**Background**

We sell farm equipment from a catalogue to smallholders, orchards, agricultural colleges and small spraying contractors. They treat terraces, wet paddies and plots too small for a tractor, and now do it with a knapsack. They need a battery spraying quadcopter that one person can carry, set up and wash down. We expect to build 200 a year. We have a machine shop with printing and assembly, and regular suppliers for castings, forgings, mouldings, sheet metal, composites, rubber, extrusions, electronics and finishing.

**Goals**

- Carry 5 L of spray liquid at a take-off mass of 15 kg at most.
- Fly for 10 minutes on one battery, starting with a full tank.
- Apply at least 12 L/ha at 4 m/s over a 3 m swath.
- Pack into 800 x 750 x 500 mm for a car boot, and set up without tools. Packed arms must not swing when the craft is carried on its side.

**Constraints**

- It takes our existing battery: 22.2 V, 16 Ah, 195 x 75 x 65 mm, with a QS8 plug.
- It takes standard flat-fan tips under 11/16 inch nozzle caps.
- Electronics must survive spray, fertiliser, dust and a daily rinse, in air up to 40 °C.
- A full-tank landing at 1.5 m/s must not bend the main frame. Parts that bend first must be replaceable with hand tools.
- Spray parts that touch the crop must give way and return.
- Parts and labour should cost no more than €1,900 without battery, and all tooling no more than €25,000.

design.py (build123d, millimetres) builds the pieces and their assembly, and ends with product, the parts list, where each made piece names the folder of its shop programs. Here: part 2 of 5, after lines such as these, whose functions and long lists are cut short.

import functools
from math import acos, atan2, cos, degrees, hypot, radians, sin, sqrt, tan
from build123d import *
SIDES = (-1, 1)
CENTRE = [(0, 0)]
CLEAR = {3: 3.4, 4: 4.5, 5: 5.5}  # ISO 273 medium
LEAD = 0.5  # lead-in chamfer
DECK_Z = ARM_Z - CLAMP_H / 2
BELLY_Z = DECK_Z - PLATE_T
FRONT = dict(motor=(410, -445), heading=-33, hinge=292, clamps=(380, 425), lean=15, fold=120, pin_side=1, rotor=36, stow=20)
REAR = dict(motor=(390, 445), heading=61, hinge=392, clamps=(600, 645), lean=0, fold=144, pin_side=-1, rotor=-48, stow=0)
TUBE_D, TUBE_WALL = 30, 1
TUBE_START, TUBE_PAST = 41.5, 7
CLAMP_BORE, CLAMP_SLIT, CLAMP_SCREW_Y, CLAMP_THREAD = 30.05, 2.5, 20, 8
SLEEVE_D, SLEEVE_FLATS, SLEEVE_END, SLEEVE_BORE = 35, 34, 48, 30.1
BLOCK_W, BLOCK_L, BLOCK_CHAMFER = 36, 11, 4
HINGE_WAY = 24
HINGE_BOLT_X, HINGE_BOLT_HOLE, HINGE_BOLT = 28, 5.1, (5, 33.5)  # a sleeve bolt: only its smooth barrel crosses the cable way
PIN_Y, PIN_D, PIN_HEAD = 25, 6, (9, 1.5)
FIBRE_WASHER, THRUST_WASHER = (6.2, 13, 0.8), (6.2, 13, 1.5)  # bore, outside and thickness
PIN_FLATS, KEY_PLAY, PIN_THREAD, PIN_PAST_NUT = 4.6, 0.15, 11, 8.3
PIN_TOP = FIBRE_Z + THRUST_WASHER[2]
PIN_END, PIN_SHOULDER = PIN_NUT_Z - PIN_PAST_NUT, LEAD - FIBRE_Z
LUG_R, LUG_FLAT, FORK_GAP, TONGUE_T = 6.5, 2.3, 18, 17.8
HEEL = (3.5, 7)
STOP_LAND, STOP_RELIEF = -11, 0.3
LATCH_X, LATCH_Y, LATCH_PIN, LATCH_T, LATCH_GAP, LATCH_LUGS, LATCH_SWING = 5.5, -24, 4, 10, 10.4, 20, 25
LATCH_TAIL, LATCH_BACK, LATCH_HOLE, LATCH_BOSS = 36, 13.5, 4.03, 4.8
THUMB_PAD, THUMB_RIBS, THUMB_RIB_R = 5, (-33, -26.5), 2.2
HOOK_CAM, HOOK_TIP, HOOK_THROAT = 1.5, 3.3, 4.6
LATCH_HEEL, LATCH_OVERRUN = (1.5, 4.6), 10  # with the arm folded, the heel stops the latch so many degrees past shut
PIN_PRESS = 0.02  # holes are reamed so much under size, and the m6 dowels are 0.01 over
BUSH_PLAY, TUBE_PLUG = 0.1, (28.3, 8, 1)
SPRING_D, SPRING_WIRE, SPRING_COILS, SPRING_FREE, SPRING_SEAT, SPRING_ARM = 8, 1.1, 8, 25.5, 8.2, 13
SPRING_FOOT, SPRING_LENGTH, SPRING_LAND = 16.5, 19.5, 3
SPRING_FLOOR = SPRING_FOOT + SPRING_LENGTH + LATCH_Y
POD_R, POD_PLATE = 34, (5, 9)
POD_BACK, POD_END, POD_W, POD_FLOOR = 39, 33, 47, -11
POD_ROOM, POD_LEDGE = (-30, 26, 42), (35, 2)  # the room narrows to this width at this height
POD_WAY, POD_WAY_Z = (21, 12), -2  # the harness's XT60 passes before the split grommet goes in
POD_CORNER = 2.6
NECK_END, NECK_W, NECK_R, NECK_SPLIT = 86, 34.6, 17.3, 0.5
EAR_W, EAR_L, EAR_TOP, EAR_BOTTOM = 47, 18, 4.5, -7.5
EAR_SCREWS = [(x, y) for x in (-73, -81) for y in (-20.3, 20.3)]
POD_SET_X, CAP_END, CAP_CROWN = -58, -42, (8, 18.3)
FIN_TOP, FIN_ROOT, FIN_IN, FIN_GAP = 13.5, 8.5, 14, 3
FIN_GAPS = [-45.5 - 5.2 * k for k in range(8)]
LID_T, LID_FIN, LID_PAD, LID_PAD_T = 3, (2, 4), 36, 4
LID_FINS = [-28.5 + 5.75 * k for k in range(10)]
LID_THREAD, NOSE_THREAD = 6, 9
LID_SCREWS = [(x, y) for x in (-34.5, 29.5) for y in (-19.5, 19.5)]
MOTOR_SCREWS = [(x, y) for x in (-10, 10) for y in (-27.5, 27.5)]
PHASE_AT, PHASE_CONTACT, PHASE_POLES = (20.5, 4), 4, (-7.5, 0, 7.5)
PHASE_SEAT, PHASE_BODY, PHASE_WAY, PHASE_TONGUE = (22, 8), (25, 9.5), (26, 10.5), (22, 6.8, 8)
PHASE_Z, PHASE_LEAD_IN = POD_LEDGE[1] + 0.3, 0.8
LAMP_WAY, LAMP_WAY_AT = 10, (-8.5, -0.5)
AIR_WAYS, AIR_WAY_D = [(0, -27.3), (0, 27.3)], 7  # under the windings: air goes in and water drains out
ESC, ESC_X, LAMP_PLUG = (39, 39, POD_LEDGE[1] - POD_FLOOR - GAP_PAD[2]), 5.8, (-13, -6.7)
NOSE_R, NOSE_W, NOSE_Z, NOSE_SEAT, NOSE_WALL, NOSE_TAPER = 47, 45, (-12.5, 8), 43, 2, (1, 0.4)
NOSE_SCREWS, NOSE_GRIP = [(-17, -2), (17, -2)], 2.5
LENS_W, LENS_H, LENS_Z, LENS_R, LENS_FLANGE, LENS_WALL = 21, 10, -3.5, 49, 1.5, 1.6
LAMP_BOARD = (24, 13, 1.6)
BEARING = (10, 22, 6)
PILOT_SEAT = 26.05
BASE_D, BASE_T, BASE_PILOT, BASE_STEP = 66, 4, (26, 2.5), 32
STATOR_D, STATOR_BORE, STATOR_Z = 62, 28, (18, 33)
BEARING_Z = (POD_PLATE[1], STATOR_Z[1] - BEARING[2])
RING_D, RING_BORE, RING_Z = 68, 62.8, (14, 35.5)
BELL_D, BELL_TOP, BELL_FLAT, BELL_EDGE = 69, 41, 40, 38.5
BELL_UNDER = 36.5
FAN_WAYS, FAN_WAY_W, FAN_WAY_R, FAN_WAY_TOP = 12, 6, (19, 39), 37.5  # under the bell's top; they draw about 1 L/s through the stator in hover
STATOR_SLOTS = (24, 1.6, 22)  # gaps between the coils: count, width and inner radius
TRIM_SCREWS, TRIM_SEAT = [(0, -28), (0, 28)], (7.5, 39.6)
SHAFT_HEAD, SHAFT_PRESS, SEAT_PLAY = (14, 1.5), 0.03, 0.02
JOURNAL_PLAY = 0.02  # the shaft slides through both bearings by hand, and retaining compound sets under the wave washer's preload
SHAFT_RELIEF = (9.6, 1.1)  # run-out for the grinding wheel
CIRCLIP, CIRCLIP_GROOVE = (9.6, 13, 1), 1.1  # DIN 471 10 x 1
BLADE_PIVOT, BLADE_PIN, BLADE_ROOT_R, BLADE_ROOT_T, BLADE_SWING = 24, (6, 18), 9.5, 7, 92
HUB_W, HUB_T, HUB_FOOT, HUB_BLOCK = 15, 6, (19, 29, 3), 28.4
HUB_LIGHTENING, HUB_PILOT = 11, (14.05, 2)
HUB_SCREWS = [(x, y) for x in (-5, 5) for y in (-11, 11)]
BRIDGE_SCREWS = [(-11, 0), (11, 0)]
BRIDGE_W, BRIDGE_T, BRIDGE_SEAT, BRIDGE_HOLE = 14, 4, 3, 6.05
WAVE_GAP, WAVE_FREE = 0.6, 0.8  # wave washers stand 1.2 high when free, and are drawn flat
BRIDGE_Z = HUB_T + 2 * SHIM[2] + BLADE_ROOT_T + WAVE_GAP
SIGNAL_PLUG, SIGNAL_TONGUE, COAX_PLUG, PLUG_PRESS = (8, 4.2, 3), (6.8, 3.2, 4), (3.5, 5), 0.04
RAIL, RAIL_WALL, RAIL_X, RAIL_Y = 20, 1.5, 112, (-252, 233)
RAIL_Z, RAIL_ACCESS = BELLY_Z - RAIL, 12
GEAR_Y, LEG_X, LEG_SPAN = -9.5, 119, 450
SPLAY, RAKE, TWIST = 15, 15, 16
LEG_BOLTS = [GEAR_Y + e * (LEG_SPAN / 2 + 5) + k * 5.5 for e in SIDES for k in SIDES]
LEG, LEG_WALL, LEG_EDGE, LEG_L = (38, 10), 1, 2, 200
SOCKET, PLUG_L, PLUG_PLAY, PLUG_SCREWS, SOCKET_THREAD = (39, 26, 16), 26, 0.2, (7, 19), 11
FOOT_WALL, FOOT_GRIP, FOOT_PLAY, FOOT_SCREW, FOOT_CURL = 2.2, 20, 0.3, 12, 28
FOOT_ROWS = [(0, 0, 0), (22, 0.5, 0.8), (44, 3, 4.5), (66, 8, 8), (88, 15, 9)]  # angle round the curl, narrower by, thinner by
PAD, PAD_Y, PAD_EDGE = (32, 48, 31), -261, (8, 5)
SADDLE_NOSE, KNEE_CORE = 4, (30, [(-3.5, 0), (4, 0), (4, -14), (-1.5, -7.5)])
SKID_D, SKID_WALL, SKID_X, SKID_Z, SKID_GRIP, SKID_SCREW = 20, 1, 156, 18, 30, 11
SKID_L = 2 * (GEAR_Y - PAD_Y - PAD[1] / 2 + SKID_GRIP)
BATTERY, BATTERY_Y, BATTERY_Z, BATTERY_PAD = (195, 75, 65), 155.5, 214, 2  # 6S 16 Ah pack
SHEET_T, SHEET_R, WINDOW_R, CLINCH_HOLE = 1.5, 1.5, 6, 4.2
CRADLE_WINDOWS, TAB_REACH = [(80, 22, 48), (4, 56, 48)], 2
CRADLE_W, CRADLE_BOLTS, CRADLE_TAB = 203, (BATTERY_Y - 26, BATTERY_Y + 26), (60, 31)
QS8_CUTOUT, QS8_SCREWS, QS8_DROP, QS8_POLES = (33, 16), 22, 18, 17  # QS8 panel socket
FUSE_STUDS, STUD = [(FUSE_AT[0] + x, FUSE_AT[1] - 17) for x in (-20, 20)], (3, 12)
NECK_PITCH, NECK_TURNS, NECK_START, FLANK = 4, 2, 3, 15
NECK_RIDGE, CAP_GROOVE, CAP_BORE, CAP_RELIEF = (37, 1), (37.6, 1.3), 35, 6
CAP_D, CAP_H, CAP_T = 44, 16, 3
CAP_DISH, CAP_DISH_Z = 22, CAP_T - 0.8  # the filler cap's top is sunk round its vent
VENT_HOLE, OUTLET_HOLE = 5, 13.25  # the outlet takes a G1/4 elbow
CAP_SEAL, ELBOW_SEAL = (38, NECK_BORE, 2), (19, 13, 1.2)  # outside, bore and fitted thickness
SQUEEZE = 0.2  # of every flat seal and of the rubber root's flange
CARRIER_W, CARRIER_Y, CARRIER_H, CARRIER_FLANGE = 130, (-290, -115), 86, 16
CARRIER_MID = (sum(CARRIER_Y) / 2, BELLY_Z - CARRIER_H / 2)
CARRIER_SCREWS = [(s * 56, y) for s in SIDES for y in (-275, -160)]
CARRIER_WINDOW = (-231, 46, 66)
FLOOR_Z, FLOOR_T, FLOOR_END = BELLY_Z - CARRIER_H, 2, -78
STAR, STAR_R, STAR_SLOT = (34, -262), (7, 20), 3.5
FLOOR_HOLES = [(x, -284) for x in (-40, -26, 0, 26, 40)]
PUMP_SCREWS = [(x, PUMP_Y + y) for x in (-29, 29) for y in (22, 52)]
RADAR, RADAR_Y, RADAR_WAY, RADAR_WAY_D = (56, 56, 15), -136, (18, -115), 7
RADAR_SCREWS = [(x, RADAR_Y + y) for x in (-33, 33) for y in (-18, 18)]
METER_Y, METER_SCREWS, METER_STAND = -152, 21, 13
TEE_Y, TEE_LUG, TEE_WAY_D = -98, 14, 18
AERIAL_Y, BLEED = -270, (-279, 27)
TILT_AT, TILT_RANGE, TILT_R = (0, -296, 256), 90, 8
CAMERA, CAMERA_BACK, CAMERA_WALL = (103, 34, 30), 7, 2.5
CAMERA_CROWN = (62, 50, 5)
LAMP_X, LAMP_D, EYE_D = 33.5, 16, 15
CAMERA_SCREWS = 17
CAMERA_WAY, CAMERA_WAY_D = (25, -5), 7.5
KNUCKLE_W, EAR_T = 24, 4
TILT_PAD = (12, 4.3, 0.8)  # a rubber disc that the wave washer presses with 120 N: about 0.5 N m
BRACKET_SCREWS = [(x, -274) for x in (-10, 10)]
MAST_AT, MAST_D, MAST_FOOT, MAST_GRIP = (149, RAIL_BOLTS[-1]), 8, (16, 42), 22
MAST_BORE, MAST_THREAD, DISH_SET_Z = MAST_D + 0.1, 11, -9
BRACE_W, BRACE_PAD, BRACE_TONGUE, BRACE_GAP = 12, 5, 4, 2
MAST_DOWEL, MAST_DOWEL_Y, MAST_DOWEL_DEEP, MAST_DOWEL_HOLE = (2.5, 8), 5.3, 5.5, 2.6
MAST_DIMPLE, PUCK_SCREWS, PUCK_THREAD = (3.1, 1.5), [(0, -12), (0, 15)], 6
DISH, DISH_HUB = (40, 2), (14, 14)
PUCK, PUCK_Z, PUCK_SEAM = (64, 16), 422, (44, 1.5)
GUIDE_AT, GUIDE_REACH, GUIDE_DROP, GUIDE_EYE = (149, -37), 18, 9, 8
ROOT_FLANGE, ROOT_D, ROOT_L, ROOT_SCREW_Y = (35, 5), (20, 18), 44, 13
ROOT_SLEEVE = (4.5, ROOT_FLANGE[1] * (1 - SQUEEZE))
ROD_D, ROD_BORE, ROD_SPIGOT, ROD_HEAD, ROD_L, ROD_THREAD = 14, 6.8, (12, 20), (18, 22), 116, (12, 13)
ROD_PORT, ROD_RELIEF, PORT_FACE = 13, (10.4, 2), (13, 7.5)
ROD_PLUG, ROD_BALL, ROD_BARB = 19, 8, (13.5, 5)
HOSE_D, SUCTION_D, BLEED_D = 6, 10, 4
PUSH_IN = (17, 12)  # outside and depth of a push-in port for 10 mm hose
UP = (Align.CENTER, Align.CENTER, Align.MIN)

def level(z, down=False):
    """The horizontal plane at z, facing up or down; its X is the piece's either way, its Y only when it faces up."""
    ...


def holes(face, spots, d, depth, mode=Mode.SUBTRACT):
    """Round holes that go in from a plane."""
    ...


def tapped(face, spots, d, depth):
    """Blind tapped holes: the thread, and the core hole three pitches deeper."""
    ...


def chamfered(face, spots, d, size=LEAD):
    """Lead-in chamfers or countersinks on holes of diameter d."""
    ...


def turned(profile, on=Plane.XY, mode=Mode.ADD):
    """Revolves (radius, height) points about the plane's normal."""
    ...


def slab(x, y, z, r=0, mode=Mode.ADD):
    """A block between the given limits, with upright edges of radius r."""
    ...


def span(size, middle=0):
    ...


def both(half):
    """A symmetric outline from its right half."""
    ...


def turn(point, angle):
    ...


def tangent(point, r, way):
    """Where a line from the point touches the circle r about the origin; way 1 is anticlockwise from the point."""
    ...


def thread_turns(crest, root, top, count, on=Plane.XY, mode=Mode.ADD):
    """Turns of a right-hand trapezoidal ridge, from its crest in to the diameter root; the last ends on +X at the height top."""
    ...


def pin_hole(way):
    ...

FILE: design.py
def hinge_half(way, lug, lug_levels):
    """Sleeve, block and latch lugs of a hinge half that reaches along X in that way, with its pivot lugs."""
    with BuildPart() as half:
        with BuildSketch(Plane.YZ) as block:
            Rectangle(BLOCK_W, BLOCK_W)
            chamfer(block.vertices().group_by(Axis.X)[0], BLOCK_CHAMFER)
        extrude(amount=way * BLOCK_L)
        with BuildSketch(Plane.YZ):
            Circle(SLEEVE_D / 2)
            Rectangle(SLEEVE_D, SLEEVE_FLATS, mode=Mode.INTERSECT)
        extrude(amount=way * SLEEVE_END)
        for low, high in lug_levels:
            with BuildSketch(level(low)), Locations((0, PIN_Y)):
                Circle(LUG_R)
                corner, root = (-way * LUG_FLAT, -LUG_R), BLOCK_W / 2 - PIN_Y - 1
                outline = [(0, root), (way * BLOCK_L, root), *lug, (0, 0), tangent(corner, LUG_R, -way), corner, (0, -LUG_R)]
                Polygon(*outline[::way], align=None)
            extrude(amount=high - low)
        for low in (LATCH_GAP / 2, -LATCH_LUGS / 2):
            with BuildSketch(level(low)), Locations((way * LATCH_X, LATCH_Y)):
                Circle(LATCH_X)
                Rectangle(BLOCK_L, 8, align=(Align.CENTER, Align.MIN))
            extrude(amount=(LATCH_LUGS - LATCH_GAP) / 2)
        mouth = Plane((way * SLEEVE_END, 0, 0), z_dir=(way, 0, 0))
        holes(mouth, CENTRE, SLEEVE_BORE, SLEEVE_END - BLOCK_L)
        holes(mouth, CENTRE, HINGE_WAY, SLEEVE_END)
        chamfered(mouth, CENTRE, SLEEVE_BORE)
        slab(sorted((0, way * STOP_RELIEF)), (STOP_LAND, PIN_Y - LUG_R), span(BLOCK_W), mode=Mode.SUBTRACT)
        chamfered(Plane((0, 0, 0), z_dir=(-way, 0, 0)), CENTRE, HINGE_WAY, 2 * LEAD)
        top = level(BLOCK_W / 2)
        holes(top, [(0, PIN_Y)], pin_hole(way), BLOCK_W)
        holes(top, [(way * HINGE_BOLT_X, 0)], HINGE_BOLT_HOLE, BLOCK_W)
        holes(top, [(way * LATCH_X, LATCH_Y)], LATCH_PIN - PIN_PRESS, BLOCK_W)
        if way < 0:
            holes(Plane.XZ.offset(SLEEVE_D / 2), [(-LATCH_X - SPRING_ARM, 0)], SPRING_SEAT, SLEEVE_D / 2 - SPRING_FOOT)
    return half.part


def make_hinge_fork():
    back = (-BLOCK_L, -4)
    return hinge_half(-1, [back, tangent(back, LUG_R, -1)], [(FORK_GAP / 2, BLOCK_W / 2), (-BLOCK_W / 2, -FORK_GAP / 2)])


def hinge_tongue(fold):
    """Its heel lies down on the fork's block when the arm has folded so far."""
    heel, toe = (turn((-length, BLOCK_W / 2 - PIN_Y), -fold) for length in reversed(HEEL))
    return hinge_half(1, [(BLOCK_L, -4), (7.5, 5), heel, toe, tangent(toe, LUG_R, 1)], [span(TONGUE_T)])


def make_front_hinge_tongue():
    return hinge_tongue(FRONT["fold"])


def make_rear_hinge_tongue():
    return hinge_tongue(REAR["fold"])


def hinge_pin_profile():
    r, (head, high), end = PIN_D / 2, PIN_HEAD, PIN_END - PIN_TOP
    return [(0, end), (r - LEAD, end), (r, end + LEAD), (r, 0), (head / 2, 0), (head / 2, high - LEAD), (head / 2 - LEAD, high), (0, high)]


def make_hinge_pin():
    """Its tail has an M6 thread and two flats."""
    with BuildPart() as pin:
        turned(hinge_pin_profile())
        for s in SIDES:
            slab(span(PIN_D), sorted((s * PIN_FLATS / 2, s * PIN_D)), (PIN_END - PIN_TOP, PIN_SHOULDER - PIN_TOP), mode=Mode.SUBTRACT)
    return pin.part


def thrust_washer(flats):
    bore, outside, t = THRUST_WASHER
    with BuildPart() as washer:
        with BuildSketch():
            Circle(outside / 2)
            with BuildSketch(mode=Mode.SUBTRACT):
                Circle(bore / 2)
                Rectangle(outside, flats, mode=Mode.INTERSECT)
        extrude(amount=t)
    return washer.part


def make_head_washer():
    """Bonded under the pin's head."""
    return thrust_washer(THRUST_WASHER[1])


def make_keyed_washer():
    """The pin's flats turn it, so that no torque reaches the locknut."""
    return thrust_washer(PIN_FLATS + KEY_PLAY)


def make_latch():
    """A hook on a rocker, about its own pin. The spring drives the hook's eccentric face behind the catch pin; the thumb presses the tail to free it."""
    swing, cam = radians(LATCH_SWING), hypot(2 * LATCH_X, HOOK_CAM) + LATCH_PIN / 2
    tail = (-LATCH_Y - SLEEVE_D / 2 - LATCH_TAIL * sin(swing)) / cos(swing)
    toe, heel = (turn((x, -LATCH_Y - BLOCK_W / 2), -LATCH_OVERRUN) for x in LATCH_HEEL)
    tip, root = ((sqrt(cam ** 2 - (y - HOOK_CAM) ** 2), y) for y in (HOOK_TIP, -HOOK_THROAT))
    back = [(-23, tail - THUMB_PAD), (-19, -LATCH_BACK), (-7, -LATCH_BACK), (16, 4 - LATCH_BACK)]
    pad, nose, land, throat = (-LATCH_TAIL, tail - THUMB_PAD), (22, -HOOK_THROAT), [(-18.5, -SPRING_LAND), (-28, tail)], (heel[0], -HOOK_THROAT)
    with BuildPart() as latch:
        with BuildSketch() as side:
            with BuildLine():
                Polyline(root, throat, heel, toe, tangent(toe, LATCH_BOSS, 1), (0, 0), (0, -SPRING_LAND), *land,
                         (-LATCH_TAIL, tail), pad, *back, nose, (tip[0] + 1.5, HOOK_TIP), tip)
                RadiusArc(tip, root, cam)
            make_face()
            Circle(LATCH_BOSS)

            def near(*points):
                return [side.vertices().sort_by_distance((*point, 0))[0] for point in points]

            fillet(near(root, throat, (-LATCH_BOSS, -SPRING_LAND), nose, pad), 2)
            fillet(near(*land, *back), 5)
            with Locations(*((x, pad[1] - THUMB_RIB_R / 2) for x in THUMB_RIBS)):
                Circle(THUMB_RIB_R, mode=Mode.SUBTRACT)
            Circle(LATCH_HOLE / 2, mode=Mode.SUBTRACT)
        extrude(amount=LATCH_T / 2, both=True)
        holes(Plane((0, -SPRING_LAND, 0), (1, 0, 0), (0, 1, 0)), [(-SPRING_ARM, 0)], SPRING_SEAT, SPRING_FLOOR - SPRING_LAND)
    return latch.part


def make_latch_spring():
    return ring(SPRING_D - 2 * SPRING_WIRE, SPRING_D, SPRING_LENGTH)


def fin_slots():
    """Centre lines, from outside inward, of the slots that leave cooling fins along both edges of the pod's neck."""
    return [((x, s * (NECK_W + FIN_GAP + 1) / 2), (x, s * (FIN_IN + FIN_GAP / 2))) for s in SIDES for x in FIN_GAPS[::s]]


def fin_gaps(z):
    with BuildSketch(level(z[0])) as slots:
        for outer, inner in fin_slots():
            SlotCenterPoint((Vector(outer) + Vector(inner)) / 2, inner, FIN_GAP)
    extrude(slots.sketch, z[1] - z[0], mode=Mode.SUBTRACT)


def phase_slot(size, z):
    """A slot round the stator's plug, between two heights."""
    with BuildSketch(level(z[0])) as slot, Locations(PHASE_AT):
        SlotOverall(*size, rotation=90)
    extrude(slot.sketch, z[1] - z[0], mode=Mode.SUBTRACT)


def make_pod_body():
    with BuildPart() as pod:
        with BuildSketch(level(POD_FLOOR)) as plan:
            Polygon(*[(-x, y) for y, x in both([(NECK_W / 2, NECK_END), (NECK_W / 2, POD_BACK), (POD_W / 2, POD_BACK), (POD_W / 2, -POD_END)])], align=None)
            fillet([v for v in plan.vertices() if abs(v.X + POD_BACK) < 0.01], POD_CORNER)
        extrude(amount=POD_PLATE[1] - POD_FLOOR)
        with BuildSketch(level(POD_PLATE[0])) as plate:
            Circle(POD_R)
            Rectangle(2 * POD_END, POD_W)
            split(bisect_by=Plane.YZ.offset(POD_END), keep=Keep.BOTTOM)
            fillet([v for v in plate.vertices() if abs(abs(v.Y) - POD_W / 2) < 0.01 and abs(v.X) < POD_END - 1], 6.5)
        extrude(amount=POD_PLATE[1] - POD_PLATE[0])
        slab((-NECK_END, -POD_BACK), span(NECK_W), (-NECK_R, TUBE_D / 2))
        slab((-NECK_END, -TUBE_START), span(POD_W), (-NECK_SPLIT, NECK_R), mode=Mode.SUBTRACT)
        fin_gaps((-NECK_R, POD_FLOOR))
        with BuildSketch(level(EAR_BOTTOM)):
            add(ear_plan())
        extrude(amount=-NECK_SPLIT - EAR_BOTTOM)
        holes(Plane.YZ.offset(-TUBE_START), CENTRE, CLAMP_BORE, NECK_END - TUBE_START)
        with BuildSketch(Plane.YZ.offset(-TUBE_START)), Locations((0, POD_WAY_Z)):
            SlotOverall(*POD_WAY)
        extrude(amount=TUBE_START + POD_ROOM[0], mode=Mode.SUBTRACT)
        for wide, high in ((POD_ROOM[2], POD_LEDGE[1]), (POD_LEDGE[0], POD_PLATE[0])):
            slab(POD_ROOM[:2], span(wide), (POD_FLOOR, high), 5.5, Mode.SUBTRACT)
        top = level(POD_PLATE[1])
        holes(top, CENTRE, PILOT_SEAT, 5)
        chamfered(top, CENTRE, PILOT_SEAT)
        phase_slot(PHASE_WAY, (POD_LEDGE[1], POD_PLATE[1]))
        holes(top, AIR_WAYS, AIR_WAY_D, 5)
        holes(top, MOTOR_SCREWS, CLEAR[3], 5)
        holes(level(0), EAR_SCREWS, 3, -EAR_BOTTOM)
        tapped(level(POD_FLOOR, down=True), LID_SCREWS, 3, LID_THREAD)
        tapped(Plane.YZ.offset(POD_END), NOSE_SCREWS, 3, NOSE_THREAD)
        holes(Plane.YZ.offset(POD_END), [LAMP_WAY_AT], LAMP_WAY, 10)
    return pod.part


def ear_plan():
    with BuildSketch() as plan:
        with Locations((-NECK_END, 0)):
            Rectangle(EAR_L, EAR_W, align=(Align.MIN, Align.CENTER))
            Rectangle(NECK_END - TUBE_START, NECK_W, align=(Align.MIN, Align.CENTER))
        fillet([v for v in plan.vertices() if abs(v.X + NECK_END - EAR_L) < 0.01], POD_CORNER)
    return plan.sketch


def pod_cap_section():
    with BuildSketch() as section:
        Circle(NECK_R)
        Rectangle(NECK_W, FIN_TOP, align=(Align.CENTER, Align.MIN))
        Rectangle(EAR_W, EAR_TOP, align=(Align.CENTER, Align.MIN))
        Rectangle(*CAP_CROWN, align=(Align.CENTER, Align.MIN))
        Circle(CLAMP_BORE / 2, mode=Mode.SUBTRACT)
        split(bisect_by=Plane.XZ.offset(-NECK_SPLIT), keep=Keep.BOTTOM)
    return section.sketch


def make_pod_cap():
    with BuildPart() as cap:
        extrude(Plane.YZ.offset(-NECK_END) * pod_cap_section(), CAP_END + NECK_END)
        extrude(ear_plan(), CAP_CROWN[1] + 1, mode=Mode.INTERSECT)
        fin_gaps((FIN_ROOT, NECK_R))
        holes(level(EAR_TOP), EAR_SCREWS, CLEAR[3], EAR_TOP)
        holes(level(CAP_CROWN[1]), [(POD_SET_X, 0)], 3, NECK_R)
    return cap.part


def pod_lid_section():
    with BuildSketch() as section:
        with Locations(((POD_END - POD_BACK + 0.4) / 2, 0)):
            Rectangle(POD_END + POD_BACK - 0.4, LID_T, align=(Align.CENTER, Align.MAX))
        Rectangle(LID_PAD + 1, LID_PAD_T, align=(Align.CENTER, Align.MAX))
        with Locations(*((x, -LID_T) for x in LID_FINS)):
            Rectangle(*LID_FIN, align=(Align.CENTER, Align.MAX))
    return section.sketch


def make_pod_lid():
    """The speed controller's heat sink; a pad among the fins takes the nozzle."""
    with BuildPart() as lid:
        extrude(Plane.XZ * pod_lid_section(), POD_W / 2, both=True)
        holes(level(-LID_PAD_T), CENTRE, LID_PAD, LID_FIN[1])
        holes(level(0), LID_SCREWS, CLEAR[3], LID_T)
        holes(level(0), [(0, s * ROOT_SCREW_Y) for s in SIDES], 3, LID_PAD_T)
    return lid.part


def lamp_form(wall=0):
    """The pod's nose as a solid, or with wall the room inside it; it is pulled along X."""
    with BuildPart() as form:
        for x, (across, down) in ((POD_END, (0, 0)), (NOSE_R + 0.5, NOSE_TAPER)):
            with BuildSketch(Plane.YZ.offset(x)), Locations((0, sum(NOSE_Z) / 2)):
                RectangleRounded(NOSE_W - 2 * (wall + across), NOSE_Z[1] - NOSE_Z[0] - 2 * (wall + down), 3 - wall)
        loft(ruled=True)
        Cylinder(NOSE_R - wall, 40, mode=Mode.INTERSECT)
        if not wall:
            fillet(form.faces().sort_by(Axis.X)[-1].edges(), 1.5)
    return form.part


def make_lamp_housing():
    back, seat = Plane.YZ.offset(POD_END), Plane.YZ.offset(NOSE_SEAT)
    with BuildPart() as room:
        add(lamp_form(NOSE_WALL))
        slab((NOSE_SEAT, NOSE_R), span(NOSE_W), span(LENS_H + 2 * LENS_FLANGE, LENS_Z), mode=Mode.SUBTRACT)
        with Locations(back), Locations(*NOSE_SCREWS):
            Cone(4.4, 4.7, NOSE_R - POD_END, align=UP, mode=Mode.SUBTRACT)
    with BuildPart() as nose:
        add(lamp_form())
        add(room.part, mode=Mode.SUBTRACT)
        with BuildSketch(seat), Locations((0, LENS_Z)):
            RectangleRounded(LENS_W + 0.3, LENS_H + 0.3, 2.7)
        extrude(amount=NOSE_R + 1 - NOSE_SEAT, taper=2, mode=Mode.SUBTRACT)
        holes(back.offset(NOSE_GRIP), NOSE_SCREWS, CLEAR[3], NOSE_GRIP)
        with Locations(back.offset(NOSE_GRIP)), Locations(*NOSE_SCREWS):
            Cone(3, 3.25, NOSE_R - POD_END, align=UP, mode=Mode.SUBTRACT)
    return nose.part


def make_lamp_lens():
    """A shallow cup with a rim at the back; it is pulled along X."""
    with BuildPart() as lens:
        for wall, mode in ((0, Mode.ADD), (LENS_WALL, Mode.SUBTRACT)):
            with BuildPart(mode=mode):
                with BuildSketch(Plane.YZ.offset(NOSE_SEAT - (LENS_FLANGE if wall else 0))), Locations((0, LENS_Z)):
                    RectangleRounded(LENS_W - 2 * wall, LENS_H - 2 * wall, 2.6 - wall)
                extrude(amount=12, taper=2)
                Cylinder(LENS_R - wall, 40, mode=Mode.INTERSECT)
            if not wall:
                slab((NOSE_SEAT - LENS_FLANGE, NOSE_SEAT), span(LENS_W + 2 * LENS_FLANGE), span(LENS_H + 2 * LENS_FLANGE, LENS_Z))
    return lens.part


def make_lamp_board():
    with BuildPart() as board:
        slab(span(LAMP_BOARD[0]), span(LAMP_BOARD[1]), (0, LAMP_BOARD[2]), 1)
    return board.part


def motor_base_profile():
    """Outside from the bottom up, then the bore from the top down."""
    z, seat, (pilot, deep) = POD_PLATE[1], (BEARING[1] + SEAT_PLAY) / 2, BASE_PILOT
    (low, top), land = STATOR_Z, BEARING[1] / 2 - 1.25
    outside = [(pilot / 2 - 0.3, z - deep), (pilot / 2, z - deep + 0.3), (pilot / 2, z), (BASE_D / 2, z),
               (BASE_D / 2, z + BASE_T), (BASE_STEP / 2, z + BASE_T), (BASE_STEP / 2, low),
               (STATOR_BORE / 2 - 0.02, low), (STATOR_BORE / 2 - 0.02, top - LEAD), (STATOR_BORE / 2 - LEAD, top)]
    bore = [(seat + LEAD, top), (seat, top - LEAD), (seat, BEARING_Z[1]), (land, BEARING_Z[1]),
            (land, z + BEARING[2]), (seat, z + BEARING[2]), (seat, z - deep + LEAD), (seat + LEAD, z - deep)]
    return outside, bore


def make_motor_base():
    with BuildPart() as base:
        turned(sum(motor_base_profile(), []))
        top = level(POD_PLATE[1] + BASE_T)
        holes(top, MOTOR_SCREWS, 3, BASE_T)
        phase_slot(PHASE_SEAT, (POD_PLATE[1], POD_PLATE[1] + BASE_T))
        holes(top, AIR_WAYS, AIR_WAY_D, BASE_T)
    return base.part


def bell_profile():
    """The top from the bore outward and down the rim, then the underside back to the bore."""
    r, spigot, low = BEARING[0] / 2, RING_BORE / 2 - 0.03, RING_Z[1] - 1.5
    top = [(r + LEAD, BELL_TOP), (BELL_FLAT / 2, BELL_TOP), (BELL_D / 2 - 1, BELL_EDGE + 0.7), (BELL_D / 2, BELL_EDGE), (BELL_D / 2, RING_Z[1])]
    under = [(spigot, RING_Z[1]), (spigot, low), (spigot - 1.4, low), (spigot - 1.4, BELL_UNDER), (15.5, BELL_UNDER),
             (15.5, low), (6.8, low), (6.8, STATOR_Z[1] + WAVE_GAP), (r, STATOR_Z[1] + WAVE_GAP), (r, BELL_TOP - LEAD)]
    return top, under


def fan_ways():
    """Centre lines, from outside inward, of the channels under the bell's top; the lands between them are its fan's vanes."""
    return [[turn((r, 0), (k + 0.5) * 360 / FAN_WAYS) for r in reversed(FAN_WAY_R)] for k in range(FAN_WAYS)]


def make_bell():
    with BuildPart() as bell:
        turned(sum(bell_profile(), []))
        with BuildSketch(level(FAN_WAY_TOP)):
            for outer, inner in fan_ways():
                SlotCenterPoint((Vector(outer) + Vector(inner)) / 2, inner, FAN_WAY_W)
        extrude(amount=STATOR_Z[1] - FAN_WAY_TOP, mode=Mode.SUBTRACT)
        holes(level(BELL_TOP), [*HUB_SCREWS, *TRIM_SCREWS], 3, 8)
        holes(level(BELL_TOP), TRIM_SCREWS, TRIM_SEAT[0], BELL_TOP - TRIM_SEAT[1])
    return bell.part


def shaft_profile(stock=0):
    """From the lower end up to the head, without the grooves; stock is left on the journals and the seat for grinding."""
    run, seat, end, (head, high) = (BEARING[0] - JOURNAL_PLAY) / 2 + stock, (BEARING[0] + SHAFT_PRESS) / 2 + stock, BEARING_Z[0] - 3, SHAFT_HEAD
    return [(0, end), (run - stock - LEAD, end), (run, end + LEAD + stock), (run, STATOR_Z[1] + 0.1), (seat, STATOR_Z[1] + WAVE_GAP), (seat, BELL_TOP),
            (head / 2, BELL_TOP), (head / 2, BELL_TOP + high - 0.3), (head / 2 - 0.3, BELL_TOP + high), (0, BELL_TOP + high)]


def make_motor_shaft():
    """Thrust and the wave washer both pull the bell against its head, and its circlip against the lower bearing; the torque goes from bell to hub without it."""
    with BuildPart() as shaft:
        turned(shaft_profile())
        for root, wide, top in ((CIRCLIP[0], CIRCLIP_GROOVE, BEARING_Z[0]), (*SHAFT_RELIEF, BELL_TOP)):
            turned([(root / 2, top - wide), (root, top - wide), (root, top), (root / 2, top)], mode=Mode.SUBTRACT)
    return shaft.part


def make_propeller_hub():
    pins = [(s * BLADE_PIVOT, 0) for s in SIDES]
    with BuildPart() as hub:
        with BuildSketch() as foot:
            SlotCenterToCenter(2 * BLADE_PIVOT, HUB_W)
            RectangleRounded(*HUB_FOOT[:2], 3.5)
            fillet([v for v in foot.vertices() if abs(abs(v.X) - HUB_FOOT[0] / 2) < 0.01 and abs(v.Y) < HUB_W / 2 + 0.01], 3.2)
        extrude(amount=HUB_FOOT[2])
        with BuildSketch():
            SlotCenterToCenter(2 * BLADE_PIVOT, HUB_W)
        extrude(amount=HUB_T)
        slab(span(HUB_BLOCK), span(HUB_W), (0, BRIDGE_Z))
        holes(level(0, down=True), CENTRE, *HUB_PILOT)
        holes(level(HUB_T), pins, BLADE_PIN[0] - PIN_PRESS, HUB_T)
        holes(level(HUB_T), HUB_SCREWS, CLEAR[3], HUB_T)
        holes(level(BRIDGE_Z), BRIDGE_SCREWS, 3, BRIDGE_Z)
        holes(level(BRIDGE_Z), CENTRE, HUB_LIGHTENING, BRIDGE_Z)
    return hub.part


def make_bridge():
    with BuildPart() as bridge:
        with BuildSketch():
            SlotCenterToCenter(2 * BLADE_PIVOT, BRIDGE_W)
        extrude(amount=BRIDGE_T)
        holes(level(BRIDGE_T), BRIDGE_SCREWS, CLEAR[3], BRIDGE_T)
        holes(level(0, down=True), [(s * BLADE_PIVOT, 0) for s in SIDES], BRIDGE_HOLE, BRIDGE_SEAT)
    return bridge.part


# ---------------------------------------------------------------- landing gear, carrier, camera, mast and spray pieces


def leg_lean(hand):
    """Turns a leg's axis into the frame: hand 1 for the front right and rear left."""
    return Rot(0, -hand * SPLAY, 0) * Rot(-RAKE, 0, 0) * Rot(0, 0, hand * TWIST)


def leg_top(hand):
    """Where a front leg's axis meets the rail; Z runs up the leg, Y points in through its flat."""
    return Pos(hand * LEG_X, GEAR_Y - LEG_SPAN / 2, RAIL_Z) * leg_lean(hand)


LEG_END = -SOCKET[2] - LEG_L


def leg_holes():
    """Depth under the rail along the leg, diameter, and whether both walls are drilled."""
    return [*((-SOCKET[2] - down, CLEAR[4], False) for down in PLUG_SCREWS), (LEG_END + FOOT_SCREW, CLEAR[3], True)]


def leg_face(z, out=LEG[1] / 2):
    """The plane on a leg's inner flat at z."""
    return Plane((0, out, z), (1, 0, 0), (0, 1, 0))


def make_leg():
    w, t = LEG
    with BuildPart() as leg:
        with BuildSketch(level(LEG_END)):
            RectangleRounded(w, t, LEG_EDGE)
            RectangleRounded(w - 2 * LEG_WALL, t - 2 * LEG_WALL, LEG_EDGE - LEG_WALL, mode=Mode.SUBTRACT)
        extrude(amount=LEG_L)
        for z, d, through in leg_holes():
            holes(leg_face(z), CENTRE, d, t if through else t / 2)
    return leg.part

def make_skid():
    with BuildPart() as skid:
        with BuildSketch(Plane.XZ):
            Circle(SKID_D / 2)
            Circle(SKID_D / 2 - SKID_WALL, mode=Mode.SUBTRACT)
        extrude(amount=SKID_L / 2, both=True)
        holes(level(SKID_D / 2), [(0, s * (SKID_L / 2 - SKID_SCREW)) for s in SIDES], CLEAR[4], SKID_D)
    return skid.part


SKID_BOLT = (SKID_X, GEAR_Y - SKID_L / 2 + SKID_SCREW)


FOOT_KNEE = LEG_END + 4


def foot_floor(hand):
    """The floor under a front foot, with the frame's X and Y, as seen from its leg."""
    return Plane(leg_top(hand).inverse())


def foot_saddle(hand):
    """The channel in a foot's sole that takes the skid; its sides run along the leg."""
    floor = foot_floor(hand)
    with BuildPart() as saddle:
        with BuildSketch(Plane(floor.location * Pos(hand * SKID_X, PAD_Y, SKID_Z) * Rot(90, 0, 0))):
            SlotCenterPoint(turn((0, -PAD[2]), hand * SPLAY), (0, 0), SKID_D + FOOT_PLAY)
        extrude(amount=PAD[1], both=True)
        with BuildSketch(floor.offset(PAD[2] / 2)), Locations((hand * SKID_X, PAD_Y + SADDLE_NOSE + PAD[1] / 2)):
            RectangleRounded(SKID_D + 4, 2 * PAD[1], SKID_D / 2)
        extrude(amount=PAD[2], dir=(0, 0, 1), both=True, mode=Mode.INTERSECT)
    return saddle.part


def foot_blank(hand):
    """The joint between leg and skid as moulded, in the leg's coordinates and pulled along the leg: a sleeve that curls under into a pad astride the skid."""
    floor, (w, t) = foot_floor(hand), (LEG[0] + 2 * FOOT_WALL, LEG[1] + 2 * FOOT_WALL)
    with BuildPart() as pad:
        with BuildSketch(floor.offset(PAD[2] / 2)), Locations((hand * SKID_X, PAD_Y)):
            RectangleRounded(*PAD[:2], PAD[0] / 2 - 3)
        extrude(amount=PAD[2] / 2 / floor.z_dir.Z, dir=(0, 0, 1), both=True)
        sole, *_, top = pad.faces().sort_by(Axis(floor.origin, floor.z_dir))
        fillet(sole.edges(), PAD_EDGE[0])
        fillet(top.edges(), PAD_EDGE[1])
    with BuildPart() as foot:
        slab(span(w), span(t), (FOOT_KNEE, LEG_END + FOOT_GRIP), LEG_EDGE + FOOT_WALL)
        for angle, narrower, thinner in FOOT_ROWS:
            with BuildSketch(Plane(Pos(0, FOOT_CURL, FOOT_KNEE) * Rot(angle, 0, 0))), Locations((-hand * narrower / 2, -FOOT_CURL - thinner / 2)):
                RectangleRounded(w - narrower, t - thinner, LEG_EDGE + FOOT_WALL - thinner / 5)
        loft()
        add(pad.part)
        split(bisect_by=floor, keep=Keep.TOP)
        slab(span(LEG[0] + FOOT_PLAY), span(LEG[1] + FOOT_PLAY), (LEG_END, LEG_END + FOOT_GRIP), LEG_EDGE, Mode.SUBTRACT)
        with BuildSketch(Plane.YZ), Locations((0, LEG_END)):
            Polygon(*KNEE_CORE[1][::-1], align=None)
        extrude(amount=KNEE_CORE[0] / 2, both=True, mode=Mode.SUBTRACT)
        add(foot_saddle(hand), mode=Mode.SUBTRACT)
    return foot.part


def drilled_foot(hand):
    with BuildPart() as foot:
        add(foot_blank(hand))
        holes(leg_face(LEG_END + FOOT_SCREW, LEG[1]), CENTRE, CLEAR[3], 2 * LEG[1])
        holes(foot_floor(hand).offset(PAD[2]), [(hand * SKID_BOLT[0], SKID_BOLT[1])], CLEAR[4], PAD[2])
    return foot.part


def make_right_foot():
    return drilled_foot(1)


def make_left_foot():
    return drilled_foot(-1)


def socket_bolts(hand):
    return [(hand * (RAIL_X - LEG_X), y - GEAR_Y + LEG_SPAN / 2) for y in LEG_BOLTS[:2]]


def leg_socket(hand):
    """A wedge under the rail, with a plug that goes into the leg."""
    w, t, h = SOCKET
    top = Plane(leg_lean(hand).inverse())
    with BuildPart() as socket:
        slab(span(w), span(t), (-h, h), 3)
        split(bisect_by=top, keep=Keep.BOTTOM)
        slab(span(LEG[0] - 2 * LEG_WALL - PLUG_PLAY), span(LEG[1] - 2 * LEG_WALL - PLUG_PLAY), (-h - PLUG_L, -h), 1.5)
        chamfer(socket.edges().group_by(Axis.Z)[0], LEAD)
        tapped(top, socket_bolts(hand), 4, SOCKET_THREAD)
        for down in PLUG_SCREWS:
            holes(leg_face(-h - down), CENTRE, 4, LEG[1])
    return socket.part


def make_right_leg_socket():
    return leg_socket(1)


def make_left_leg_socket():
    return leg_socket(-1)


def folded(points, on, length):
    """A strip of sheet along its centre line, with the brake's radius in every corner."""
    with BuildSketch(on) as section:
        with BuildLine():
            FilletPolyline(*points, radius=SHEET_R + SHEET_T / 2)
        trace(line_width=SHEET_T)
    extrude(section.sketch, length / 2, both=True)


def carrier_side_holes():
    """Holes of the web as (along, up, diameter), alike above and below its middle so that one piece serves both sides."""
    y = CARRIER_MID[0]
    return [(AERIAL_Y - y, 0, 6.5), *((BLEED[0] - y, s * BLEED[1], 8.2) for s in SIDES), *((METER_Y - y, s * METER_SCREWS, CLEAR[3]) for s in SIDES)]


def make_carrier_side():
    """A channel: the web's outer face lies in x = 0, the flanges point to -x."""
    web, flange, y = -SHEET_T / 2, (CARRIER_H - SHEET_T) / 2, CARRIER_MID[0]
    with BuildPart() as side:
        folded([(-CARRIER_FLANGE, flange), (web, flange), (web, -flange), (-CARRIER_FLANGE, -flange)], Plane.XZ, CARRIER_Y[1] - CARRIER_Y[0])
        with BuildSketch(Plane.YZ), Locations((CARRIER_WINDOW[0] - y, 0)):
            RectangleRounded(*CARRIER_WINDOW[1:], WINDOW_R)
        extrude(amount=-SHEET_T, mode=Mode.SUBTRACT)
        for along_, up, d in carrier_side_holes():
            holes(Plane.YZ, [(along_, up)], d, SHEET_T)
        holes(level(CARRIER_H / 2), [(x - CARRIER_W / 2, v - y) for x, v in CARRIER_SCREWS[2:]], CLINCH_HOLE, CARRIER_H)
    return side.part


def make_carrier_floor():
    with BuildPart() as floor:
        with BuildSketch():
            with Locations((0, (CARRIER_Y[0] + FLOOR_END) / 2)):
                RectangleRounded(CARRIER_W, FLOOR_END - CARRIER_Y[0], 3)
            with Locations(*((s * (STAR[0] - 7), STAR[1]) for s in SIDES)), PolarLocations(sum(STAR_R) / 2, 8, 22.5):
                SlotOverall(STAR_R[1] - STAR_R[0], STAR_SLOT, mode=Mode.SUBTRACT)
        extrude(amount=FLOOR_T)
        top = level(FLOOR_T)
        holes(top, [*CARRIER_SCREWS, *RADAR_SCREWS, *FLOOR_HOLES, (0, TEE_Y + TEE_LUG)], CLEAR[3], FLOOR_T)
        holes(top, PUMP_SCREWS, CLEAR[4], FLOOR_T)
        holes(top, [(0, TEE_Y)], TEE_WAY_D, FLOOR_T)
        holes(top, [RADAR_WAY], RADAR_WAY_D, FLOOR_T)
    return floor.part


def make_battery_cradle():
    """A hat section that hangs between the rails; a tab at the back carries the power socket, and the fuse hangs under it. The floor's top is z = 0."""
    wall, flange, mid = (CRADLE_W - SHEET_T) / 2, BELLY_Z - BATTERY_Z + SHEET_T / 2, -SHEET_T / 2
    edge, back = RAIL_X + RAIL / 2, BATTERY[1] / 2
    tab = back + SHEET_R + SHEET_T / 2 + TAB_REACH
    with BuildPart() as cradle:
        folded([(-edge, flange), (-wall, flange), (-wall, mid), (wall, mid), (wall, flange), (edge, flange)], Plane.XZ, BATTERY[1])
        folded([(back, mid), (tab, mid), (tab, -CRADLE_TAB[1])], Plane.YZ, CRADLE_TAB[0])
        holes(level(flange + 2), [(s * RAIL_X, y - BATTERY_Y) for s in SIDES for y in CRADLE_BOLTS], CLEAR[4], 4)
        for x, wide, long in CRADLE_WINDOWS:
            slab(span(wide, x), span(long), (-SHEET_T, 0), WINDOW_R, Mode.SUBTRACT)
        holes(level(0), FUSE_STUDS, STUD[0], SHEET_T)
        rear = Plane.XZ.offset(-tab + SHEET_T / 2)
        with BuildSketch(rear), Locations((0, -QS8_DROP)):
            RectangleRounded(*QS8_CUTOUT, 1)
        extrude(amount=-SHEET_T, mode=Mode.SUBTRACT)
        holes(rear, [(s * QS8_SCREWS, -QS8_DROP) for s in SIDES], CLEAR[3], SHEET_T)
    return cradle.part


def camera_outline(wall=0):
    w, _, h = CAMERA
    with BuildSketch() as outline, Locations((0, TILT_R + h / 2)):
        RectangleRounded(w - 2 * wall, h - 2 * wall, 13 - wall)
    return outline.sketch


CAMERA_FACE = Plane.XZ.offset(CAMERA[1] - CAMERA_BACK)
CAMERA_REAR = Plane((0, CAMERA_BACK, 0), (1, 0, 0), (0, 1, 0))
EYE_Z = TILT_R + CAMERA[2] / 2 + 1


def make_camera_shell():
    depth, (base, top, rise) = CAMERA[1] - CAMERA_WALL, CAMERA_CROWN
    roof = TILT_R + CAMERA[2]
    with BuildPart() as shell:
        extrude(CAMERA_FACE * camera_outline(), -depth)
        fillet(shell.edges().group_by(Axis.Y)[0], 2)
        with BuildSketch(level(roof - 1)), Locations((0, CAMERA_BACK - CAMERA_WALL - (depth - 2) / 2)):
            Rectangle(base, depth - 2)
        with BuildSketch(level(roof + rise)), Locations((0, CAMERA_BACK - CAMERA_WALL - (depth - 7) / 2)):
            Rectangle(top, depth - 7)
        loft()
        with BuildSketch(Plane.YZ):
            Circle(TILT_R - 2)
            with Locations((-0.75, 0)):
                Rectangle(2 * TILT_R - 5.5, TILT_R + 1, align=(Align.CENTER, Align.MIN))
        extrude(amount=KNUCKLE_W / 2, both=True)
        extrude(CAMERA_FACE.offset(-CAMERA_WALL) * camera_outline(CAMERA_WALL), -depth, mode=Mode.SUBTRACT)
        bosses, open_end = [(s * CAMERA_SCREWS, -EYE_Z + 7) for s in SIDES], CAMERA_REAR.offset(-CAMERA_WALL)
        holes(open_end, bosses, 7, depth - 1, Mode.ADD)
        holes(open_end, bosses, 2.3, 10)
        holes(CAMERA_FACE, [(s * LAMP_X, EYE_Z) for s in SIDES], LAMP_D + 0.3, CAMERA_WALL)
        holes(CAMERA_FACE, [(0, EYE_Z)], EYE_D + 0.3, CAMERA_WALL)
        holes(level(TILT_R + CAMERA_WALL), [CAMERA_WAY], CAMERA_WAY_D, CAMERA_WALL)
        holes(Plane.YZ.offset(KNUCKLE_W / 2), CENTRE, 4.3, KNUCKLE_W)
    return shell.part


def make_camera_back():
    with BuildPart() as back:
        extrude(Plane.XZ.offset(-CAMERA_BACK) * camera_outline(), CAMERA_WALL)
        bosses = [(s * CAMERA_SCREWS, -EYE_Z + 7) for s in SIDES]
        holes(CAMERA_REAR, bosses, 3.2, CAMERA_WALL)
        chamfered(CAMERA_REAR, bosses, 3.2, 1.4)
    return back.part


def make_camera_bracket():
    """Two ears whose top and front flats end the tilt; a wave washer on one side of the knuckle presses it onto a rubber disc on the other."""
    under, reach = BELLY_Z - TILT_AT[2], BRACKET_SCREWS[0][1] - TILT_AT[1]
    inner = (-KNUCKLE_W / 2 - TILT_PAD[2], KNUCKLE_W / 2 + WAVE_GAP)
    with BuildPart() as bracket:
        slab((inner[0] - EAR_T, inner[1] + EAR_T), (TILT_R + 1, reach + 6), (under - 5, under))
        for x in (inner[0] - EAR_T, inner[1]):
            with BuildSketch(Plane.YZ.offset(x)) as ear:
                Polygon((-TILT_R, -TILT_R), (TILT_R, -TILT_R), (reach - 6, under - 5), (reach - 6, under),
                        (TILT_R - 1, under), (TILT_R - 1, TILT_R), (-TILT_R, TILT_R), align=None)
                fillet(ear.vertices().sort_by_distance((-TILT_R, TILT_R, 0))[0], TILT_R + 2)
            extrude(amount=EAR_T)
        holes(Plane.YZ.offset(30), CENTRE, 4.3, 60)
        holes(level(under), [(x, reach) for x, _ in BRACKET_SCREWS], CLEAR[3], 5)
    return bracket.part


def mast_foot_profile():
    r, h = MAST_FOOT[0] / 2, MAST_FOOT[1]
    return [(0, 0), (r - LEAD, 0), (r, LEAD), (r, h - 2), (r - 2, h), (0, h)]


def make_mast_foot():
    h = MAST_FOOT[1]
    with BuildPart() as foot:
        turned(mast_foot_profile())
        holes(level(h), CENTRE, MAST_BORE, MAST_GRIP)
        tapped(level(0, down=True), CENTRE, 5, MAST_THREAD)
        holes(level(0, down=True), [(0, -MAST_DOWEL_Y)], MAST_DOWEL[0] - PIN_PRESS, MAST_DOWEL_DEEP + 1.5)
        holes(Plane.YZ.offset(MAST_FOOT[0] / 2), [(0, h - MAST_GRIP / 2)], 3, MAST_FOOT[0] / 2)
    return foot.part


def make_mast_brace():
    """It ties the plate's tab under the mast to the rail's underside. The origin is on the mast's axis, under the plate."""
    bolt, r = RAIL_X - MAST_AT[0], MAST_FOOT[0] / 2
    heel, web, under = bolt - BRACE_W / 2, bolt + RAIL / 2 + BRACE_GAP, -RAIL - BRACE_TONGUE
    with BuildPart() as brace:
        with BuildSketch(Plane.XZ) as side:
            Polygon((heel, under), (web + 3, under), (-r, -BRACE_PAD), (r, -BRACE_PAD), (r, 0), (web, 0), (web, -RAIL), (heel, -RAIL), align=None)
            for corner in ((web, -RAIL, 0), (-r, -BRACE_PAD, 0)):
                fillet(side.vertices().sort_by_distance(corner)[0], BRACE_GAP)
        extrude(amount=BRACE_W / 2, both=True)
        holes(level(0), CENTRE, CLEAR[5], BRACE_PAD)
        holes(level(-RAIL), [(bolt, 0)], CLEAR[4], BRACE_TONGUE)
    return brace.part


MAST_Z = DECK_Z + MAST_FOOT[1] - MAST_GRIP
MAST_L = PUCK_Z - MAST_Z - 0.5
MAST_DIMPLES = (MAST_GRIP / 2, PUCK_Z + DISH_SET_Z - MAST_Z)


def make_mast():
    with BuildPart() as mast:
        Cylinder(MAST_D / 2, MAST_L, align=UP)
        holes(Plane.YZ.offset(MAST_D / 2), [(0, z) for z in MAST_DIMPLES], *MAST_DIMPLE)
    return mast.part


def dish_profile():
    (d, t), (hub, h), r = DISH, DISH_HUB, MAST_BORE / 2
    return [(r, -h), (hub / 2 - LEAD, -h), (hub / 2, -h + LEAD), (hub / 2, -t), (d / 2, -t), (d / 2, 0), (r, 0)]


def make_antenna_dish():
    with BuildPart() as dish:
        turned(dish_profile())
        holes(Plane.YZ.offset(DISH_HUB[0] / 2), [(0, DISH_SET_Z)], 3, DISH_HUB[0] / 2)
        holes(level(0), PUCK_SCREWS, CLEAR[3], DISH[1])
    return dish.part


def make_hose_guide():
    """A wing on the lower plate's tab, with an eye under it for the nozzle's hose."""
    with BuildPart() as guide:
        slab((-5, GUIDE_REACH), span(14), (0, 5), 2)
        slab((GUIDE_REACH - 7, GUIDE_REACH + 6), span(22), (1, 5), 2)
        with BuildSketch(Plane.XZ), Locations((GUIDE_REACH, -GUIDE_DROP)):
            Circle(6)
            Rectangle(12, GUIDE_DROP + 2, align=(Align.CENTER, Align.MIN))
            Circle(GUIDE_EYE / 2, mode=Mode.SUBTRACT)
        extrude(amount=3, both=True)
        holes(level(5), CENTRE, CLEAR[4], 5)
    return guide.part


def make_rod_root():
    """The rubber root that lets a nozzle give way when it strikes the crop."""
    (d, t), r = ROOT_FLANGE, ROD_SPIGOT[0] / 2
    with BuildPart() as root:
        turned([(r, 0), (r, -ROOT_L), (ROOT_D[1] / 2, -ROOT_L), (ROOT_D[0] / 2 - 0.5, -t), (d / 2, -t), (d / 2, 0)])
        holes(level(0), [(0, s * ROOT_SCREW_Y) for s in SIDES], ROOT_SLEEVE[0], t)
    return root.part


def rod_profile():
    """From the nozzle's thread up to the barbed spigot; the head's top is z = 0."""
    (spigot, high), (head, long), (thread, run), (neck, wide) = ROD_SPIGOT, ROD_HEAD, ROD_THREAD, ROD_RELIEF
    r, end, barb, under = spigot / 2 + 0.15, -ROD_L - run, ROD_BARB[0] / 2, high - ROD_BARB[1]
    return [(thread / 2 - 1, end), (thread / 2, end + 1), (thread / 2, -ROD_L - wide), (neck / 2, -ROD_L - wide), (neck / 2, -ROD_L), (ROD_D / 2, -ROD_L),
            (ROD_D / 2, -long - 2), (head / 2, -long), (head / 2, 0), (r, 0), (r, under), (barb, under), (barb, under + 1), (spigot / 2 - 0.5, high)]


def make_drop_rod():
    with BuildPart() as rod:
        profile = rod_profile()
        turned([(ROD_BORE / 2, profile[0][1]), *profile, (ROD_BORE / 2, profile[-1][1])])
        holes(level(ROD_SPIGOT[1]), CENTRE, 8, ROD_PLUG)
        side = Plane((-ROD_HEAD[0] / 2, 0, -ROD_PORT), z_dir=(-1, 0, 0))
        holes(side, CENTRE, PORT_FACE[0], ROD_HEAD[0] / 2 - PORT_FACE[1])
        holes(side, CENTRE, 6, ROD_HEAD[0] / 2)
    return rod.part


def tank_cap(bore, dish=0):
    """A knurled screw cap, open downward; the underside of its top is z = 0."""
    with BuildPart() as cap:
        relief, bore_r, mouth = CAP_SEAL[0] / 2, CAP_BORE / 2, CAP_T - CAP_H
        turned([(0, 0), (relief, 0), (relief, -CAP_RELIEF), (bore_r, -CAP_RELIEF), (bore_r, mouth + relief - bore_r), (relief, mouth),
                (CAP_D / 2, mouth), (CAP_D / 2, CAP_T - 1), (CAP_D / 2 - 1, CAP_T), (0, CAP_T)])
        thread_turns(CAP_GROOVE, CAP_BORE - 1, -CAP_SEAL[2] - NECK_START, NECK_TURNS + 1, mode=Mode.SUBTRACT)
        holes(level(CAP_T), CENTRE, bore, CAP_T)
        if dish:
            holes(level(CAP_T), CENTRE, dish, CAP_T - CAP_DISH_Z)
    return cap.part


def make_filler_cap():
    return tank_cap(VENT_HOLE, CAP_DISH)


def make_outlet_cap():
    return tank_cap(OUTLET_HOLE)


# ---------------------------------------------------------------- bought parts


def ring(bore, outside, high):
    with BuildPart() as part:
        Cylinder(outside / 2, high, align=UP)
        if bore:
            Hole(bore / 2)
    return part.part


def flat_seal(outside, bore, fitted):
    """As sold, before it is squeezed."""
    return ring(bore, outside, fitted / (1 - SQUEEZE))


def push_in(mouth, spots=CENTRE, hose=SUCTION_D):
    """The socket of a push-in port."""
    holes(mouth, spots, hose + 0.1, PUSH_IN[1])


def block(size, r=3):
    with BuildPart() as part:
        slab(span(size[0]), span(size[1]), (0, size[2]), r)
    return part.part


def round_part(profile):
    with BuildPart() as part:
        turned(profile)
    return part.part


def screw(kind, d, length):
    """ISO 4762 cap, ISO 7380 button, ISO 10642 countersunk and ISO 4026 set screws, and countersunk thread-forming screws."""
    r = d / 2
    head = {"ISO4762": [(r, 0), ((1.5 * d + 1) / 2, 0), ((1.5 * d + 1) / 2, 0.9 * d), ((1.4 * d + 0.8) / 2, d), (0, d)],
            "ISO7380": [(r, 0), (0.95 * d, 0), (0.95 * d, 0.08 * d), (0.8 * d, 0.3 * d), (0.45 * d, 0.55 * d), (0, 0.55 * d)],
            "ISO10642": [(r, -0.62 * d), (1.12 * d, 0), (0, 0)], "WOOD": [(r, -0.5 * d), (d, 0), (0, 0)], "ISO4026": [(r, 0), (0, 0)]}[kind]
    with BuildPart() as part:
        turned([(0, -length), (r - 0.12 * d, -length), (r, -length + 0.12 * d), *head])
        with BuildSketch(level(head[-1][1])):
            RegularPolygon({"ISO4762": 0.4, "ISO4026": 0.25}.get(kind, 0.31) * d, 6, major_radius=False)
        extrude(amount=-0.45 * d, mode=Mode.SUBTRACT)
    return part.part


def nut(d, flats, high, collar=0):
    """ISO 4032, or with a collar ISO 10511."""
    with BuildPart() as part:
        with BuildSketch():
            RegularPolygon(flats / 2, 6, major_radius=False)
        extrude(amount=high)
        if collar:
            Cylinder(flats / 2 - 0.25, high + collar, align=UP)
        Hole(d / 2)
    return part.part


def dowel(d, length):
    return round_part([(0, 0), (0.4 * d, 0), (d / 2, 0.1 * d), (d / 2, length - 0.1 * d), (0.4 * d, length), (0, length)])


def make_stator():
    (low, top), (count, wide, inner) = STATOR_Z, STATOR_SLOTS
    r, coil = STATOR_BORE / 2, (17, 29)
    with BuildPart() as stator:
        turned([(r, low), (coil[0], low), (coil[0], low - 2.5), (coil[1], low - 2.5), (coil[1], low), (STATOR_D / 2, low),
                (STATOR_D / 2, top), (coil[1], top), (coil[1], top + 2), (coil[0], top + 2), (coil[0], top), (r, top)])
        with BuildSketch(level(low - 2.5)), PolarLocations(inner, count):
            Rectangle(STATOR_D / 2, wide, align=(Align.MIN, Align.CENTER))
        extrude(amount=top - low + 5, mode=Mode.SUBTRACT)
    return stator.part


def keyed(mouth, size, more=0, mode=Mode.SUBTRACT):
    """A connector's socket or tongue, going in from a plane; two cut corners let it mate one way round only."""
    with BuildSketch(mouth) as section:
        Rectangle(size[0], size[1] + more)
        chamfer(section.vertices().group_by(Axis.X)[0], size[1] / 4)
    extrude(section.sketch, -size[2], mode=mode)


def port(place, z):
    """The mouth of a socket in a unit's top."""
    x, y, angle = place
    return Pos(x, y, z) * Rot(0, 0, angle)


def electronic_unit(size, ports, coax=()):
    with BuildPart() as unit:
        slab(span(size[0]), span(size[1]), (0, size[2]), 3)
        for place in ports.values():
            keyed(Plane(port(place, size[2])), SIGNAL_TONGUE)
        if coax:
            holes(level(size[2]), coax, COAX_PLUG[0] - PLUG_PRESS, COAX_PLUG[1] / 2)
    return unit.part


LAMP_PORT = Location(Plane((ESC_X - ESC[0] / 2, *LAMP_PLUG), (0, 1, 0), (-1, 0, 0)))
PHASE_PINS = [(x, 0) for x in PHASE_POLES]


def make_speed_controller():
    """Potted on a metal base, with the motor's socket in its top and the lamp's in its end; in the pod's coordinates."""
    top, (long, wide, deep) = POD_LEDGE[1], PHASE_TONGUE
    mouth = Plane(port((*PHASE_AT, 90), top))
    with BuildPart() as controller:
        slab(span(ESC[0], ESC_X), span(ESC[1]), (top - ESC[2], top), 5)
        keyed(mouth, (long + BUSH_PLAY, wide + BUSH_PLAY, deep))
        holes(mouth.offset(-2), PHASE_PINS, PHASE_CONTACT + PLUG_PRESS, deep, Mode.ADD)
        keyed(Plane(LAMP_PORT), SIGNAL_TONGUE)
    return controller.part


def make_phase_plug():
    """The winding's three ends are drawn through the base's slot and soldered into it; then it is bonded in from below. Its tongue starts at z = 0."""
    shoulder, deep = POD_PLATE[1] - PHASE_Z, PHASE_TONGUE[2]
    with BuildPart() as plug:
        for size, high in ((PHASE_BODY, shoulder), ([v - BUSH_PLAY for v in PHASE_SEAT], shoulder + BASE_T)):
            with BuildSketch():
                SlotOverall(*size)
            extrude(amount=high)
        keyed(Plane.XY, PHASE_TONGUE, mode=Mode.ADD)
        chamfer(plug.edges().group_by(Axis.Z)[0], PHASE_LEAD_IN)
        holes(level(-deep, down=True), PHASE_PINS, PHASE_CONTACT, deep)
    return plug.part
